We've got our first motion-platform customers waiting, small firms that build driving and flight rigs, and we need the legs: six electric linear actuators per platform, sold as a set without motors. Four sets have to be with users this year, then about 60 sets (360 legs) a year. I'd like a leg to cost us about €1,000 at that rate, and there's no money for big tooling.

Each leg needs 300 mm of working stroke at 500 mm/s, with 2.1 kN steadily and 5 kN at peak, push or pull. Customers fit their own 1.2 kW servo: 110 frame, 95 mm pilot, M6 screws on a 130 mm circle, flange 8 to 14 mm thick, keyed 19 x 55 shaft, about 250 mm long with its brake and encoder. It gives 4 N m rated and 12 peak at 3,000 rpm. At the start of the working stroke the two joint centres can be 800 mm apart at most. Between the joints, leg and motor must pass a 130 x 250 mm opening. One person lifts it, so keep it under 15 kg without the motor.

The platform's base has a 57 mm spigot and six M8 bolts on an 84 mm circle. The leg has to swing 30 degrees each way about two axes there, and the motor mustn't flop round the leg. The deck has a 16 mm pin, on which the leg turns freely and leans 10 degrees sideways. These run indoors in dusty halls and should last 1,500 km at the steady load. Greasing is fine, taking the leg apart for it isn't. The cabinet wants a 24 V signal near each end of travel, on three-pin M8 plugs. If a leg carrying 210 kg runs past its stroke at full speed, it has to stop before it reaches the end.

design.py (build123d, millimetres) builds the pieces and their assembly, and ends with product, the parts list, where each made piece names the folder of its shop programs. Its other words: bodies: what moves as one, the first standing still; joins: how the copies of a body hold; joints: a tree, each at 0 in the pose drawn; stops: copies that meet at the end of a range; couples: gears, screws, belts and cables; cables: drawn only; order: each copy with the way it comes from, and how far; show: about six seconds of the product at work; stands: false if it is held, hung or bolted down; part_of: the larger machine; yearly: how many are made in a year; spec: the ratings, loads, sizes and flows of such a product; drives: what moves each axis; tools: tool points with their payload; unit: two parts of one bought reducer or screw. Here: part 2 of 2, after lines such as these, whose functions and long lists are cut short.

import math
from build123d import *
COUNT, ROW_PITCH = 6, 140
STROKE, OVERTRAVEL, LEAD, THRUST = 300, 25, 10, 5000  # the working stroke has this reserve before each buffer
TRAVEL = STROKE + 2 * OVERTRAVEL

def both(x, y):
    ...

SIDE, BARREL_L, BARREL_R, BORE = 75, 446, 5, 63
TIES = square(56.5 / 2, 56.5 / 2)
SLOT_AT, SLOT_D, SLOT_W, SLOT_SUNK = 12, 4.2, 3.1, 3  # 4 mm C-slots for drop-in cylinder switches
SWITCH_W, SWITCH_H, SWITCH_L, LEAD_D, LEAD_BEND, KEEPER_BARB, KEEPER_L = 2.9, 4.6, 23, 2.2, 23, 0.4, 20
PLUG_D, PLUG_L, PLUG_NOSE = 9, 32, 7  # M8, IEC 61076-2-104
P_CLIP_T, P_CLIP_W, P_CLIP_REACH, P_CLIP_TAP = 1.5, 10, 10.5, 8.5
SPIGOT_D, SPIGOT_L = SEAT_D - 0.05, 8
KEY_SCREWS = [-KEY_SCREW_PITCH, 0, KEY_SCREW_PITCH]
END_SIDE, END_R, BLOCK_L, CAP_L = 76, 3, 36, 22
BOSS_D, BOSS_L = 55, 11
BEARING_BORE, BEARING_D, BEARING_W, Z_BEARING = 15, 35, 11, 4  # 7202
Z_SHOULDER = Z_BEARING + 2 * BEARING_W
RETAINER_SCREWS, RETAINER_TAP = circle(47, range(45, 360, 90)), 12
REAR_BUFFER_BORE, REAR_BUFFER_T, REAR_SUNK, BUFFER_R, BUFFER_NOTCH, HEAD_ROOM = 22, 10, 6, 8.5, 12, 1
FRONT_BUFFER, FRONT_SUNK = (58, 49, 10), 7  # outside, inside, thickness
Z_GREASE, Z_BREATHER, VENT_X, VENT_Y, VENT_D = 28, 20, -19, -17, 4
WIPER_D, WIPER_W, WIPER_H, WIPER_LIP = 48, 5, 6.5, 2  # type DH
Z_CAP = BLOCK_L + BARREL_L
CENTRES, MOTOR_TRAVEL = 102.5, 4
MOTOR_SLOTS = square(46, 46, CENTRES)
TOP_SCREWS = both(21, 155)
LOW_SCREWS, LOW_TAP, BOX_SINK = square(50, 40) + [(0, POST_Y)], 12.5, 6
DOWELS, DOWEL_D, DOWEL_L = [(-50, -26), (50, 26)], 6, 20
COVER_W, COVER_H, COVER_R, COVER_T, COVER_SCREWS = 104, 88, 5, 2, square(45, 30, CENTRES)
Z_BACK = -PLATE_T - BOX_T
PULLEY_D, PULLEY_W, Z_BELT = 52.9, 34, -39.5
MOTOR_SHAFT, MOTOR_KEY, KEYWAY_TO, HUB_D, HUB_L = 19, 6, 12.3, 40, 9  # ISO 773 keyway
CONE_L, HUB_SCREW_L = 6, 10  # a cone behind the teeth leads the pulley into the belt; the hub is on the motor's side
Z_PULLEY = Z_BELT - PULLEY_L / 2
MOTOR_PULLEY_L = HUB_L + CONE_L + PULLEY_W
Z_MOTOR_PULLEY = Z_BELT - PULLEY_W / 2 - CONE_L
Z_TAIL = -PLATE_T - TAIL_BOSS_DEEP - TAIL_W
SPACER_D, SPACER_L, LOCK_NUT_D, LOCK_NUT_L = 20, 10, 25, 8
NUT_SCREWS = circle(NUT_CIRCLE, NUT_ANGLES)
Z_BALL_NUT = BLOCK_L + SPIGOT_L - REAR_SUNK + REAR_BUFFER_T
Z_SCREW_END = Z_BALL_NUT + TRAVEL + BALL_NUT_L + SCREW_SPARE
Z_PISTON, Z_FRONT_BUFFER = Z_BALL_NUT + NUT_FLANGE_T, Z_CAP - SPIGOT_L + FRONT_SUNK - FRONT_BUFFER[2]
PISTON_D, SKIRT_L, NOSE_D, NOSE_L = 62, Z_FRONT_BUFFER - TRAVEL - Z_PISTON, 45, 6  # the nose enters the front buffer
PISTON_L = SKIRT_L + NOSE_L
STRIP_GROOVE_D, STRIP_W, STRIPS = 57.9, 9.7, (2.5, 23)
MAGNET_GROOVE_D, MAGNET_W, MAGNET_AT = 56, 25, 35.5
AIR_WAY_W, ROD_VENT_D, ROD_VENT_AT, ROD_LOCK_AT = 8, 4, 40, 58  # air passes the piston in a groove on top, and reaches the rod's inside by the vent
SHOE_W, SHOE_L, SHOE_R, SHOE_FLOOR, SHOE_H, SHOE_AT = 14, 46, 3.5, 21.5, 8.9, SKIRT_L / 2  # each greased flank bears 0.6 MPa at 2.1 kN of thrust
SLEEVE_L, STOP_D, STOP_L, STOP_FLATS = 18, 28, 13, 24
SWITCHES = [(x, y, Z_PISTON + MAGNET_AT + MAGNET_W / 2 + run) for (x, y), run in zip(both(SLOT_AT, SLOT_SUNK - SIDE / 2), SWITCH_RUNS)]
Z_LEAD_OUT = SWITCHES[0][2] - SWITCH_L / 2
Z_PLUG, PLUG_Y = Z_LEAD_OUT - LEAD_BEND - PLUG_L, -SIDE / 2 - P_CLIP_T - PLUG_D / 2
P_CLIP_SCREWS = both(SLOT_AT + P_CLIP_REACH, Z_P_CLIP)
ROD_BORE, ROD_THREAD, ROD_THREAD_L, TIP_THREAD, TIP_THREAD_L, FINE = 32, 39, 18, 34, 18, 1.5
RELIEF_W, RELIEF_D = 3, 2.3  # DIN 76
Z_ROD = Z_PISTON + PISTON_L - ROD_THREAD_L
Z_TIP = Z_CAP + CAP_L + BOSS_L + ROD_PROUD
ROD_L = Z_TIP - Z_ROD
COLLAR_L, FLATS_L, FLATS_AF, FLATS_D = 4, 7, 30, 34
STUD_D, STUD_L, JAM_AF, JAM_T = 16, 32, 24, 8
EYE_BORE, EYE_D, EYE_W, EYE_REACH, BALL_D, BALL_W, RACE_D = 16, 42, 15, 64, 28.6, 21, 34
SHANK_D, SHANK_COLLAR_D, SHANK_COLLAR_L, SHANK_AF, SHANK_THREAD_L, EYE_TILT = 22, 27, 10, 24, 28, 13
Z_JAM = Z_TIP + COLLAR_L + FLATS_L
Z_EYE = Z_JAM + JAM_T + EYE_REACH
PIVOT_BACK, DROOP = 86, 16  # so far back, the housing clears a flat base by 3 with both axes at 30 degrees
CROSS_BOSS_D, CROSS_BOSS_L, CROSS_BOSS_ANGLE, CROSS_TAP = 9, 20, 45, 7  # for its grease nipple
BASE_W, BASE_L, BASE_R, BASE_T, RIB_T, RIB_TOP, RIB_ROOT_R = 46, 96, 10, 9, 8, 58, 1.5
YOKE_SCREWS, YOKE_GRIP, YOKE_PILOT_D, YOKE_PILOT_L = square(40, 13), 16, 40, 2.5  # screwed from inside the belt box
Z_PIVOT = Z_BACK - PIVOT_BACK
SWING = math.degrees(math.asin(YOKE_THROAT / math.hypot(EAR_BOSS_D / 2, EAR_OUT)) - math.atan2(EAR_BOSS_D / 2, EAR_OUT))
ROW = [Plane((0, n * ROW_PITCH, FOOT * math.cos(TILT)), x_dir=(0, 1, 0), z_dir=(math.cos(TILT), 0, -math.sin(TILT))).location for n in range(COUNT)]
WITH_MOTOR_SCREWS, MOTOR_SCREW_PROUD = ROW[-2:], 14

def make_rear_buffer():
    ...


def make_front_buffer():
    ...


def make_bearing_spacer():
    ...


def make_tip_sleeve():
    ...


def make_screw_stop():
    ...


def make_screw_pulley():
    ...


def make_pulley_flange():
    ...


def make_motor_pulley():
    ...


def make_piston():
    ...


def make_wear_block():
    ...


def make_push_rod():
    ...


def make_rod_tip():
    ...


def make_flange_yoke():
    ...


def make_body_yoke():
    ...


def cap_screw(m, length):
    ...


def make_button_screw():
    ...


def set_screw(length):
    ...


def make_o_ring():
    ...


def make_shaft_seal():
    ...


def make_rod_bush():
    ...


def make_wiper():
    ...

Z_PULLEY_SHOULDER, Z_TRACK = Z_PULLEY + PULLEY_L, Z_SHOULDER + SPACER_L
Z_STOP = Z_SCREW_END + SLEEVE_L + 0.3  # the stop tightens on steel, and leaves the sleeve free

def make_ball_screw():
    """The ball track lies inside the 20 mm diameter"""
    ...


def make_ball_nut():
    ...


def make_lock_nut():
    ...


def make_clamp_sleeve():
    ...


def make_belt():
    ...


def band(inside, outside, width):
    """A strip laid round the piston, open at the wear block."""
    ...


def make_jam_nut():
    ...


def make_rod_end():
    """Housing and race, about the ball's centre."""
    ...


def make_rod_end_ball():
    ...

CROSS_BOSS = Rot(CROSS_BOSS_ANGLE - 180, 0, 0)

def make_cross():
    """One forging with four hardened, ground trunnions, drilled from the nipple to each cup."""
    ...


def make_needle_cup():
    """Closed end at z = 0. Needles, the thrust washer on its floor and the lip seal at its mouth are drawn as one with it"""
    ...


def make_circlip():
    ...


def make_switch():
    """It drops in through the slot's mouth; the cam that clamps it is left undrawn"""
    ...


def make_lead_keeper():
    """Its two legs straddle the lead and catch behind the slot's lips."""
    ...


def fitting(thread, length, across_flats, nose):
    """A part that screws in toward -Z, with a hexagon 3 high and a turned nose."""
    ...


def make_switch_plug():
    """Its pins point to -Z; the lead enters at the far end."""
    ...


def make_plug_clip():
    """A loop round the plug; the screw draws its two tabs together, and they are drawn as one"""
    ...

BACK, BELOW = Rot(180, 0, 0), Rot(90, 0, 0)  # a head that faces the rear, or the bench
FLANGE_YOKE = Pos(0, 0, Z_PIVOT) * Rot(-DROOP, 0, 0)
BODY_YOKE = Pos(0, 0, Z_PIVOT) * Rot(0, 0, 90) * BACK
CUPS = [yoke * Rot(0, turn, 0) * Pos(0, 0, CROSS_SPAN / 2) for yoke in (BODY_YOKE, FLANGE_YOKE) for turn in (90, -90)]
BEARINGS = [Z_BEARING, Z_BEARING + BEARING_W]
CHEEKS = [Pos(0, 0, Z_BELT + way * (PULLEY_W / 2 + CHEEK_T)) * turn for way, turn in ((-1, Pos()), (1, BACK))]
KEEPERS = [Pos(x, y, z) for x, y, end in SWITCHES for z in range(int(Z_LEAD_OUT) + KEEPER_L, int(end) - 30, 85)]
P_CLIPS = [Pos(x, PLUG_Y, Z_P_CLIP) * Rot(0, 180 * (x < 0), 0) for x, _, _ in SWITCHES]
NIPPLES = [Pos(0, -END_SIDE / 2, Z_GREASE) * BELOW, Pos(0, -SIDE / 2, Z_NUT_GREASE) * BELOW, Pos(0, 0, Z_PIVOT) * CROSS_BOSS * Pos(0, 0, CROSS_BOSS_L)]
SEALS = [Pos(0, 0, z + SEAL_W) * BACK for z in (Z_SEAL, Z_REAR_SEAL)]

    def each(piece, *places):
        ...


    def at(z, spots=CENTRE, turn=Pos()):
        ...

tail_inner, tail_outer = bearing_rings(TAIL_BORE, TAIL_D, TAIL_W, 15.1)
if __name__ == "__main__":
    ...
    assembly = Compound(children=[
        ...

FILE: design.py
        *each(tail_outer, *at(Z_TAIL)),  # Tail bearing outer ring
        *each(tail_inner, *at(Z_TAIL)),  # Tail bearing inner ring
        *each(make_shaft_seal(), *SEALS),  # Shaft seal
        *each(make_o_ring(), *at(BLOCK_L + SPIGOT_L / 2), *at(Z_CAP - SPIGOT_L / 2)),  # O-ring
        *each(make_rear_buffer(), *at(Z_BALL_NUT - REAR_BUFFER_T)),  # Rear buffer
        *each(make_front_buffer(), *at(Z_FRONT_BUFFER)),  # Front buffer
        *each(make_rod_bush(), *at(Z_CAP - SPIGOT_L + FRONT_SUNK)),  # Rod bush
        *each(make_wiper(), *at(Z_CAP + CAP_L + BOSS_L - WIPER_LIP - WIPER_W)),  # Wiper
        *each(fitting(6, 5.5, 7, [(6, 3)]), *NIPPLES),  # Grease nipple
        *each(fitting(5, 5, 8, [(7, 3), (6, 6)]), Pos(VENT_X, -END_SIDE / 2, Z_BREATHER) * BELOW),  # Breather
        *each(make_switch(), *[Pos(*spot) for spot in SWITCHES]),  # Limit switch
        *each(make_lead_keeper(), *KEEPERS),  # Lead keeper
        *each(make_switch_plug(), *at(Z_PLUG, both(SLOT_AT, PLUG_Y))),  # Switch plug
        *each(make_plug_clip(), *P_CLIPS),  # Plug clip
        *each(make_button_screw(), *[Pos(x, -SIDE / 2 - 2 * P_CLIP_T, z) * BELOW for x, z in P_CLIP_SCREWS]),  # Clip screw
        *each(make_ball_screw()),  # Ball screw
        *each(make_bearing_spacer(), *at(Z_BEARING - SPACER_L), *at(Z_SHOULDER)),  # Bearing spacer
        *each(make_lock_nut(), *at(Z_BEARING - SPACER_L - LOCK_NUT_L)),  # Lock nut
        *each(make_tip_sleeve(), *at(Z_SCREW_END)),  # Tip sleeve
        *each(make_screw_stop(), *at(Z_STOP)),  # Screw stop
        *each(make_screw_pulley(), *at(Z_PULLEY)),  # Screw pulley
        *each(make_pulley_flange(), *CHEEKS),  # Pulley flange
        *each(make_clamp_sleeve(), *at(Z_PULLEY + 1)),  # Clamp sleeve
        *each(make_belt(), *at(Z_BELT)),  # Belt
        *each(make_motor_pulley(), Pos(0, CENTRES, Z_MOTOR_PULLEY)),  # Motor pulley
        *each(set_screw(HUB_SCREW_L), Pos(0, CENTRES - MOTOR_SHAFT / 2 - HUB_SCREW_L, Z_MOTOR_PULLEY + MOTOR_PULLEY_L - HUB_L / 2) * BELOW),  # Pulley set screw
        *each(make_ball_nut(), *at(Z_BALL_NUT)),  # Ball nut
        *each(cap_screw(6, 20), *at(Z_BALL_NUT, NUT_SCREWS, BACK)),  # Nut screw
        *each(make_piston(), *at(Z_PISTON)),  # Piston
        *each(band(STRIP_GROOVE_D, BORE - 0.1, STRIP_W), *[Pos(0, 0, Z_PISTON + z) for z in STRIPS]),  # Guide strip
        *each(band(MAGNET_GROOVE_D, PISTON_D, MAGNET_W), *at(Z_PISTON + MAGNET_AT)),  # Magnet band
        *each(make_wear_block(), Pos(0, -SHOE_FLOOR, Z_PISTON + SHOE_AT) * BELOW),  # Wear block
        *each(make_push_rod(), *at(Z_ROD)),  # Push rod
        *each(set_screw(5), Pos(0, ROD_THREAD / 2 + 5, Z_PISTON + ROD_LOCK_AT) * BELOW * BACK),  # Rod set screw
        *each(make_rod_tip(), *at(Z_TIP)),  # Rod tip
        *each(make_jam_nut(), *at(Z_JAM)),  # Jam nut
        *each(make_rod_end(), *at(Z_EYE)),  # Rod end
        *each(make_rod_end_ball(), *at(Z_EYE, turn=Rot(0, 90, 0))),  # Rod end ball
        *each(make_body_yoke(), BODY_YOKE),  # Body yoke
        *each(cap_screw(8, YOKE_GRIP + BASE_T), *at(Z_BACK + YOKE_GRIP, YOKE_SCREWS)),  # Yoke screw
        *each(make_cross(), *at(Z_PIVOT)),  # Cross
        *each(make_flange_yoke(), FLANGE_YOKE),  # Flange yoke
        *each(make_needle_cup(), *CUPS),  # Needle cup
        *each(make_circlip(), *CUPS),  # Circlip
    ])

BLACK, STEEL, BRIGHT, BLACKENED = "black anodised", "steel", "chrome", "blackened steel"
ALUMINIUM, EXTRUSION, C45, MILD_STEEL, CAST_STEEL = "aluminium 6061-T6", "aluminium 6063-T6", "steel C45", "mild steel S235", "cast steel"
SHEET, ACETAL, RUBBER = "aluminium 5052-H32", "acetal (POM)", "rubber NBR"
SCREW_SET = "rolled ball screw 20 x 10, C7, ends machined, with its flanged nut of three turns, oil hole in the body"
# The two stand back to back. Their faces are ground so that clamping the rings together gives the preload.
THRUST_BEARING = "angular contact ball bearing 7202 BEGA, 15 x 35 x 11, matched for pairing with light preload"
TAIL_BEARING = "deep groove ball bearing 6000-2RS, 10 x 26 x 8, sealed and greased for life"
EACH = {"Key screw": len(KEY_SCREWS), "Barrel screw": len(TIES), "Cap screw": len(TIES), "Top box screw": len(TOP_SCREWS), "Box screw": len(LOW_SCREWS),
        "Dowel": len(DOWELS), "Slide nut": len(MOTOR_SLOTS), "Retainer screw": len(RETAINER_SCREWS), "Thrust bearing outer ring": len(BEARINGS),
        "Thrust bearing inner ring": len(BEARINGS), "O-ring": 2, "Limit switch": len(SWITCHES), "Pulley flange": len(CHEEKS), "Nut screw": len(NUT_SCREWS),
        "Shaft seal": 2, "Bearing spacer": 2, "Lead keeper": len(KEEPERS), "Grease nipple": len(NIPPLES), "Cover screw": len(COVER_SCREWS),
        "Switch plug": len(SWITCHES), "Plug clip": len(P_CLIPS), "Clip screw": len(P_CLIPS),
        "Guide strip": len(STRIPS), "Yoke screw": len(YOKE_SCREWS), "Needle cup": len(CUPS), "Circlip": len(CUPS)}
LEGS = range(1, COUNT + 1)


def of(leg, *names):
    """The copies that belong to one cylinder; (name, k) picks its k-th."""
    found = []
    for name in names:
        name, picks = (name[0], name[1:]) if isinstance(name, tuple) else (name, range(1, EACH.get(name, 1) + 1))
        found += [f"{name}-{(leg - 1) * EACH.get(name, 1) + k}" for k in picks]
    return found


def point(leg, x, y, z, frame=Pos()):
    return list((ROW[leg - 1] * frame * Pos(x, y, z)).position)


def way(x, y, z, frame=Pos()):
    return list((ROW[0] * frame * Pos(x, y, z)).position - (ROW[0] * frame).position)


AHEAD, ASTERN, ACROSS, ABOVE, UNDER = way(0, 0, 1), way(0, 0, -1), way(1, 0, 0), way(0, 1, 0), way(0, -1, 0)


def made(name, material, finish, **more):
    return {name: {"folder": name.lower().replace(" ", "_"), "material": material, "finish": finish, **more}}


def bought(what, finish, grams=None, material="steel", **more):
    return {"bought": what, "finish": finish, "material": material, **({"grams": grams} if grams else {}), **more}


def thread(male, d, pitch, z0, z1, frame=Pos()):
    return {"male": male, "d": d, "pitch": pitch, "from": list((frame * Pos(0, 0, z0)).position), "to": list((frame * Pos(0, 0, z1)).position)}


def joints(leg):
    def joint(name, kind, on, moves, z, axis, y=0, **more):
        return {"name": f"{name} {leg}", "type": kind, "on": on if on == "frame" else f"{on} {leg}", "moves": f"{moves} {leg}", "at": point(leg, 0, y, z), "axis": axis, **more}

    # stroke: 0 is parked on the rear buffer; the working stroke begins OVERTRAVEL further out
    # input: the pulley has no axle until the buyer fits a motor; it is drawn where that motor's shaft holds it
    return [joint("stroke", "slide", "frame", "rod", Z_CAP, AHEAD, range=[0, TRAVEL]),
            joint("screw", "hinge", "frame", "screw", Z_BEARING + BEARING_W, AHEAD),
            joint("input", "hinge", "frame", "motor pulley", Z_BELT, AHEAD, CENTRES, hosted=True),
            joint("eye", "ball", "rod", "ball", Z_EYE, ACROSS, range={"tilt": [-EYE_TILT, EYE_TILT], "lean": [-EYE_TILT, EYE_TILT], "turn": [-180, 180]}, slack=True),
            joint("yaw", "hinge", "frame", "cross", Z_PIVOT, ABOVE, range=[-SWING, SWING]),
            joint("pitch", "hinge", "cross", "flange", Z_PIVOT, ACROSS, range=[DROOP - SWING, DROOP + SWING], holds_by="load")]


def bodies(leg):
    return {f"rod {leg}": of(leg, "Ball nut", "Nut screw", "Piston", "Guide strip", "Magnet band", "Wear block", "Push rod", "Rod set screw", "Rod tip", "Jam nut", "Rod end"),
            f"screw {leg}": of(leg, "Ball screw", "Thrust bearing inner ring", "Tail bearing inner ring", "Bearing spacer", "Lock nut", "Tip sleeve", "Screw stop",
                               "Screw pulley", "Pulley flange", "Clamp sleeve"),
            f"motor pulley {leg}": of(leg, "Motor pulley", "Pulley set screw"),
            f"ball {leg}": of(leg, "Rod end ball"),
            f"cross {leg}": of(leg, "Cross", ("Grease nipple", 3)),
            f"flange {leg}": of(leg, "Flange yoke", ("Needle cup", 3, 4), ("Circlip", 3, 4))}


JOINS = [("Thrust bearing inner ring", "Ball screw", "press"), ("Tail bearing inner ring", "Ball screw", "press"),
         (("Shaft seal", 1), "Bearing block", "press"), (("Shaft seal", 2), "Bearing retainer", "press"),
         ("Rod bush", "Front cap", "press"), ("Wiper", "Front cap", "snap"), ("Dowel", "Motor plate", "press"),
         ("Rear buffer", "Bearing block", "glue"), ("Front buffer", "Front cap", "glue"), ("Magnet band", "Piston", "glue"),
         ("Limit switch", "Barrel", "clamp"), ("Lead keeper", "Barrel", "snap"), *[(("Plug clip", k), ("Switch plug", k), "clamp") for k in (1, 2)],
         ("Pulley flange", "Screw pulley", "press"), ("Clamp sleeve", "Screw pulley", "clamp"), ("Clamp sleeve", "Ball screw", "clamp"),
         (("Needle cup", 1, 2), "Body yoke", "press"), (("Needle cup", 3, 4), "Flange yoke", "press"),
         (("Circlip", 1, 2), "Body yoke", "snap"), (("Circlip", 3, 4), "Flange yoke", "snap")]


def order(leg):
    def put(names, side=None, travel=40, **more):
        names = names if isinstance(names, list) else [names]
        copies = [f"{names[0]} {leg}"] if str(names[0]).startswith("@") else of(leg, *names)
        return {"put": copies, **({"from": side, "travel": travel} if side else {}), **more}

    def group(name, *steps):
        return {"group": f"{name} {leg}", "steps": list(steps)}

    def bearing(k):
        return put([("Thrust bearing outer ring", k), ("Thrust bearing inner ring", k)], ASTERN)

    def cups(first, side):
        sides = (first, side), (first + 1, [-v for v in side])
        return [put((name, k), toward, 25) for name in ("Needle cup", "Circlip") for k, toward in sides]

    def swung_in(name, yoke):
        """One trunnion goes aslant deep into its bore, and the other swings down between the ears."""
        pivot, tilt, slant, clear = (25, 0, -24), 26, (-20, 0, 14), (0, 0, 60)
        return put(name, turn={"at": point(leg, *pivot, yoke), "axis": way(0, 1, 0, yoke), "angle": tilt}, path=[way(*slant, yoke), way(*clear, yoke)])

    return [
        put("Bearing block", ABOVE if leg > 1 else None), put(("Shaft seal", 1), ASTERN), bearing(2), bearing(1),
        group("retainer", put("Bearing retainer"), put(("Shaft seal", 2), AHEAD, 15)), put("@retainer", ASTERN), put("Retainer screw", ASTERN),
        put(("O-ring", 1), AHEAD), put("Rear buffer", AHEAD), put([("Grease nipple", 1), "Breather"], UNDER, 15),
        group("drive", put(["Ball screw", "Ball nut"]), put("Piston", AHEAD, BARREL_L), put("Nut screw", ASTERN, 130),
              put("Tip sleeve", AHEAD), put("Screw stop", AHEAD), put("Push rod", AHEAD, ROD_L), put("Rod set screw", ABOVE, 15),
              put(["Guide strip", "Magnet band"], in_place="wound"), put("Wear block", UNDER, 15), put(("Bearing spacer", 2), ASTERN, 112)),
        put("@drive", AHEAD, 130), put(("Bearing spacer", 1), ASTERN, 82), put("Lock nut", ASTERN, 72),
        group("barrel", put("Barrel"), put("Guide key", AHEAD, BARREL_L), put("Key screw", UNDER, 15), put(("Grease nipple", 2), UNDER, 15)),
        put("@barrel", AHEAD, Z_TIP),
        group("plate", put("Motor plate"), put("Dowel", ASTERN, 15)),
        put("@plate", ASTERN, 82), put("Barrel screw", ASTERN, 80), put("Limit switch", UNDER, 10), put("Lead keeper", UNDER, 10),
        put("Plug clip", UNDER, 15), put("Switch plug", AHEAD, PLUG_L), put("Clip screw", UNDER, 15),
        group("cap", put("Front cap"), put("Rod bush", ASTERN), put("Front buffer", ASTERN), put(("O-ring", 2), ASTERN), put("Wiper", AHEAD)),
        put("@cap", AHEAD, 60), put("Cap screw", AHEAD), put("Rod tip", AHEAD), put("Jam nut", AHEAD), put(["Rod end", "Rod end ball"], AHEAD),
        group("pulley", put("Screw pulley"), put(("Pulley flange", 1), ASTERN, 10), put(("Pulley flange", 2), AHEAD, 10)),
        put("@pulley", ASTERN, 52), put("Clamp sleeve", ASTERN), put("Belt", in_place="wound"), put("Slide nut", ASTERN, 15),
        put(["Tail bearing outer ring", "Tail bearing inner ring"], ASTERN, 15),
        # the cardan joint is built on the bench, screwed to the belt box, and goes on with it
        group("flange", put("Flange yoke"), swung_in("Cross", FLANGE_YOKE), *cups(3, ACROSS)),
        group("cardan", put("Body yoke"), swung_in("@flange", BODY_YOKE * Rot(0, 0, 180)), *cups(1, ABOVE), put(("Grease nipple", 3), way(0, 0, 1, CROSS_BOSS), 60)),
        group("box", put("Belt box"), put("@cardan", ASTERN, 20), put("Yoke screw", AHEAD, 72)),
        put("@box", ASTERN, 62), put(["Top box screw", "Box screw"], ASTERN, 70),
        # the buyer keys this pulley to the motor's shaft and enters both together, holding the belt open through the window; here it goes in alone
        group("input", put("Motor pulley"), put("Pulley set screw", UNDER, 15)), put("@input", AHEAD, 70),
        put("Belt cover", ASTERN, 10), put("Cover screw", ASTERN, 15),
    ]


def lead(leg, switch):
    """Back along the slot, and out through its mouth to the plug."""
    x, y, z = switch
    through = [(x, y, along) for along in sorted({z - SWITCH_L / 2, Z_LEAD_OUT}, reverse=True)] + [(x, PLUG_Y, Z_PLUG + PLUG_L)]
    return {"d": LEAD_D, "finish": "grey plastic", "through": [["frame", point(leg, *p), ASTERN] for p in through]}


def wave(phase):
    """The strokes that lean the platform's deck toward one side."""
    return [round(STROKE / 2 * (1 + math.cos(math.radians(360 * k / COUNT - phase)))) for k in range(COUNT)]


def pose(strokes, swing, seconds):
    move = {f"stroke {leg}": OVERTRAVEL + run for leg, run in zip(LEGS, strokes)}
    for leg in LEGS:
        move |= {f"yaw {leg}": swing, f"pitch {leg}": abs(swing), f"eye {leg}.tilt": swing / 2}
    return {"move": move, "seconds": seconds}


product = {
    "name": "Fold-back servo electric cylinders, set of six",
    "yearly": 60,
    "part_of": "six-axis motion platform with its 110-frame servo motors",
    "stands": False,  # in use each leg is bolted to the platform's base by its flange and to the deck by its eye
    "pieces": {
        **made("Barrel", EXTRUSION, "aluminium"),
        **made("Bearing block", ALUMINIUM, BLACK), **made("Front cap", ALUMINIUM, BLACK), **made("Motor plate", ALUMINIUM, BLACK), **made("Belt box", ALUMINIUM, BLACK),
        **made("Belt cover", SHEET, BLACK),
        **made("Guide key", C45, STEEL), **made("Slide nut", MILD_STEEL, BLACKENED), **made("Bearing retainer", C45, BLACKENED), **made("Bearing spacer", C45, STEEL),
        **made("Rear buffer", RUBBER, "black rubber"), **made("Front buffer", RUBBER, "black rubber"),
        **made("Tip sleeve", ACETAL, "white plastic"), **made("Wear block", ACETAL, "white plastic"), **made("Screw stop", C45, BLACKENED),
        **made("Screw pulley", ALUMINIUM, BLACK), **made("Pulley flange", ALUMINIUM, BLACK), **made("Motor pulley", ALUMINIUM, BLACK),
        **made("Piston", ALUMINIUM, "aluminium", threads=[thread(False, ROD_THREAD, FINE, PISTON_L, PISTON_L - ROD_THREAD_L)]),
        **made("Push rod", C45, BRIGHT, threads=[thread(True, ROD_THREAD, FINE, 0, ROD_THREAD_L), thread(False, TIP_THREAD, FINE, ROD_L, ROD_L - TIP_THREAD_L)]),
        **made("Rod tip", C45, BRIGHT, threads=[thread(True, TIP_THREAD, FINE, -TIP_THREAD_L, 0), thread(True, STUD_D, FINE, COLLAR_L + FLATS_L, COLLAR_L + FLATS_L + STUD_L)]),
        **made("Body yoke", CAST_STEEL, BLACKENED), **made("Flange yoke", CAST_STEEL, BLACKENED),
        **{name: {"bought": size, "finish": BLACKENED} for name, size in {
            "Key screw": "ISO10642 M4x10", "Barrel screw": "ISO4762 M8x65", "Cap screw": "ISO4762 M6x30", "Top box screw": "ISO4762 M6x65", "Box screw": "ISO4762 M6x60",
            "Retainer screw": "ISO4762 M5x16", "Nut screw": "ISO4762 M6x20", "Yoke screw": "ISO4762 M8x25", "Pulley set screw": "ISO4026 M5x10", "Rod set screw": "ISO4026 M5x5",
            "Cover screw": "ISO7380 M4x10", "Clip screw": "ISO7380 M4x10"}.items()},
        "Motor screw": bought("socket screw M6 x 30 with captive washer 12 x 1.6", BLACKENED, 9, threads=[thread(True, 6, 1, -6, -30)]),
        "Dowel": {"bought": "ISO2338 6x20"},
        "O-ring": {"bought": "ORING 62x2", "material": RUBBER},
        "Tail bearing outer ring": bought(TAIL_BEARING, STEEL, 13), "Tail bearing inner ring": bought(TAIL_BEARING, STEEL, 6),
        "Thrust bearing outer ring": bought(THRUST_BEARING, STEEL, 32),
        "Thrust bearing inner ring": bought(THRUST_BEARING, STEEL, 14),
        "Ball screw": bought(SCREW_SET, STEEL, 1065, threads=[thread(True, BEARING_BORE, 1, Z_PULLEY_SHOULDER, Z_BEARING - SPACER_L + 2), thread(True, 10, 1.5, Z_STOP + RELIEF_W, Z_STOP + STOP_L + 1)]),
        "Ball nut": bought(SCREW_SET, STEEL, 290),
        "Lock nut": bought("self-locking bearing nut M15 x 1", BLACKENED, 16, threads=[thread(False, BEARING_BORE, 1, 0, LOCK_NUT_L)]),
        "Clamp sleeve": bought("keyless expanding clamp sleeve 12 x 22 x 13, 30 N m", STEEL, 25),
        "Belt": bought("polyurethane toothed belt 32 AT5 375, with steel cords", "black rubber", 40, "TPU"),
        "Shaft seal": bought("radial lip seal 20 x 30 x 5", "black rubber", 4, RUBBER),
        "Rod bush": bought("self-lubricating wrapped bush 40 x 44 x 25, PTFE on sintered bronze", "bronze", 50),
        "Wiper": bought("rod wiper DH 40 x 48 x 5/6.5", "black rubber", 3, "TPU"),
        "Guide strip": bought("PTFE guide tape 9.7 x 2.5", "#d8cf9a plastic", 12, "PTFE"),
        "Magnet band": bought("rubber magnet strip 25 x 3, anisotropic ferrite, 240 mT, one pole on each face", "black rubber", 45, RUBBER),
        "Rod end": bought("rod end SI16T/K, M16 x 1.5", BRIGHT, 180, threads=[thread(False, STUD_D, FINE, -EYE_REACH, SHANK_THREAD_L - EYE_REACH)]),
        "Rod end ball": bought("rod end SI16T/K, M16 x 1.5", BRIGHT, 50),
        "Jam nut": {"bought": "ISO4035 M16x1.5", "finish": "zinc steel"},
        "Cross": bought("forged, case-hardened cross of a greasable universal joint kit 27 x 74.6", STEEL, 250, threads=[thread(False, 6, 1, CROSS_BOSS_L, CROSS_BOSS_L - CROSS_TAP, CROSS_BOSS)]),
        "Needle cup": bought("needle cup with thrust washer and lip seal, of a universal joint kit 27 x 74.6", STEEL, 45),
        "Circlip": bought("circlip DIN 472 27 x 1.2", STEEL, 2, "spring steel", flexible=True),
        "Grease nipple": bought("funnel grease nipple DIN 3405 A M6", "zinc steel", 3, threads=[thread(True, 6, 1, 0, -5.5)]),
        "Breather": bought("sintered breather M5", "brass", 3, "brass", threads=[thread(True, 5, 0.8, 0, -5)]),
        "Limit switch": bought("magnetic drop-in cylinder switch for a 4 mm C-slot, 24 V PNP normally closed 100 mA, short-circuit proof, with clamp screw and three-core lead", "black plastic", 1, "PA6"),
        "Lead keeper": bought("soft cover strip for a 4 mm C-slot, 20 long", "grey plastic", 0.1, "TPE"),
        "Switch plug": bought("M8 plug, 3 pins, keyed, 30 V 3 A, sold moulded onto its lead", "black plastic", 4, "PA6"),
        "Plug clip": bought("nylon P-clip 9 mm, for M4", "black plastic", 1, "PA6"),
    },
    "bodies": {"frame": [], **{name: copies for leg in LEGS for name, copies in bodies(leg).items()}},
    "joins": [[copy, *of(leg, seat), how] for leg in LEGS for piece, seat, how in JOINS for copy in of(leg, piece)],
    "joints": [joint for leg in LEGS for joint in joints(leg)],
    "stops": [{"joint": f"{name} {leg}", "at": end, "between": of(leg, *pair)} for leg in LEGS for name, end, pair in (
        ("stroke", 0, ("Ball nut", "Rear buffer")), ("stroke", TRAVEL, ("Piston", "Front buffer")),
        *[("yaw", end, ("Flange yoke", "Body yoke")) for end in (-SWING, SWING)], *[("pitch", DROOP + end, ("Flange yoke", "Body yoke")) for end in (-SWING, SWING)])],
    "couples": [couple for leg in LEGS for couple in (
        {"follows": f"screw {leg}", "drive": f"stroke {leg}", "ratio": -360 / LEAD, "between": of(leg, "Ball screw", "Ball nut"), "unit": True},
        {"follows": f"input {leg}", "drive": f"screw {leg}", "between": of(leg, "Motor pulley", "Screw pulley"), "belt": of(leg, "Belt")[0]})],
    # Supply: 24 V DC, 10 mA a switch, from the platform's cabinet, which holds the fuse. Each switch comes with its lead and M8 plug:
    # pin 1 +24 V, pin 3 0 V, pin 4 signal. The cabinet's cables plug on under the barrel; the rear switch also serves for homing.
    # Motor, brake and encoder are the buyer's, and have their own cables to the cabinet.
    "cables": [lead(leg, switch) for leg in LEGS for switch in SWITCHES],
    "order": [step for leg in LEGS for step in order(leg)]
    + [{"put": [f"Motor screw-{k + 1}" for k in range(len(WITH_MOTOR_SCREWS) * len(MOTOR_SLOTS))], "from": AHEAD, "travel": 25}],
    "show": [pose([STROKE] * COUNT, 0, 1.2), *[pose(wave(phase), swing, 1) for phase, swing in ((0, 20), (120, -20), (240, 20), (360, -20))], pose([0] * COUNT, 0, 0.8),
             pose([-OVERTRAVEL] * COUNT, 0, 0.5)],
    "drives": [],  # sold without motors; the buyer's 1.2 kW servo, 4 N m at 3000 rpm, gives 2.1 kN at 500 mm/s, and THRUST at 8.8 of its 12 N m peak
    "tools": [{"on": of(leg, "Rod end ball")[0], "at": point(leg, 0, 0, Z_EYE), "payload_kg": THRUST / 10} for leg in LEGS],
    "spec": {"grams": 13700 * COUNT,
             "volts": 24,
             "mates": [["Flange yoke-1", "PCD 84"], ["Motor plate-1", "PCD 130"]],
             "loads": [{"on": "Rod end ball-1", "newtons": THRUST, "way": toward, "at": point(1, 0, 0, Z_EYE)} for toward in (ASTERN, AHEAD)],
             "work": [{"drive": "input 1", "by": "motor", "out": "stroke 1", "travel": STROKE, "newtons": 2100, "rated": 4000}]},
}
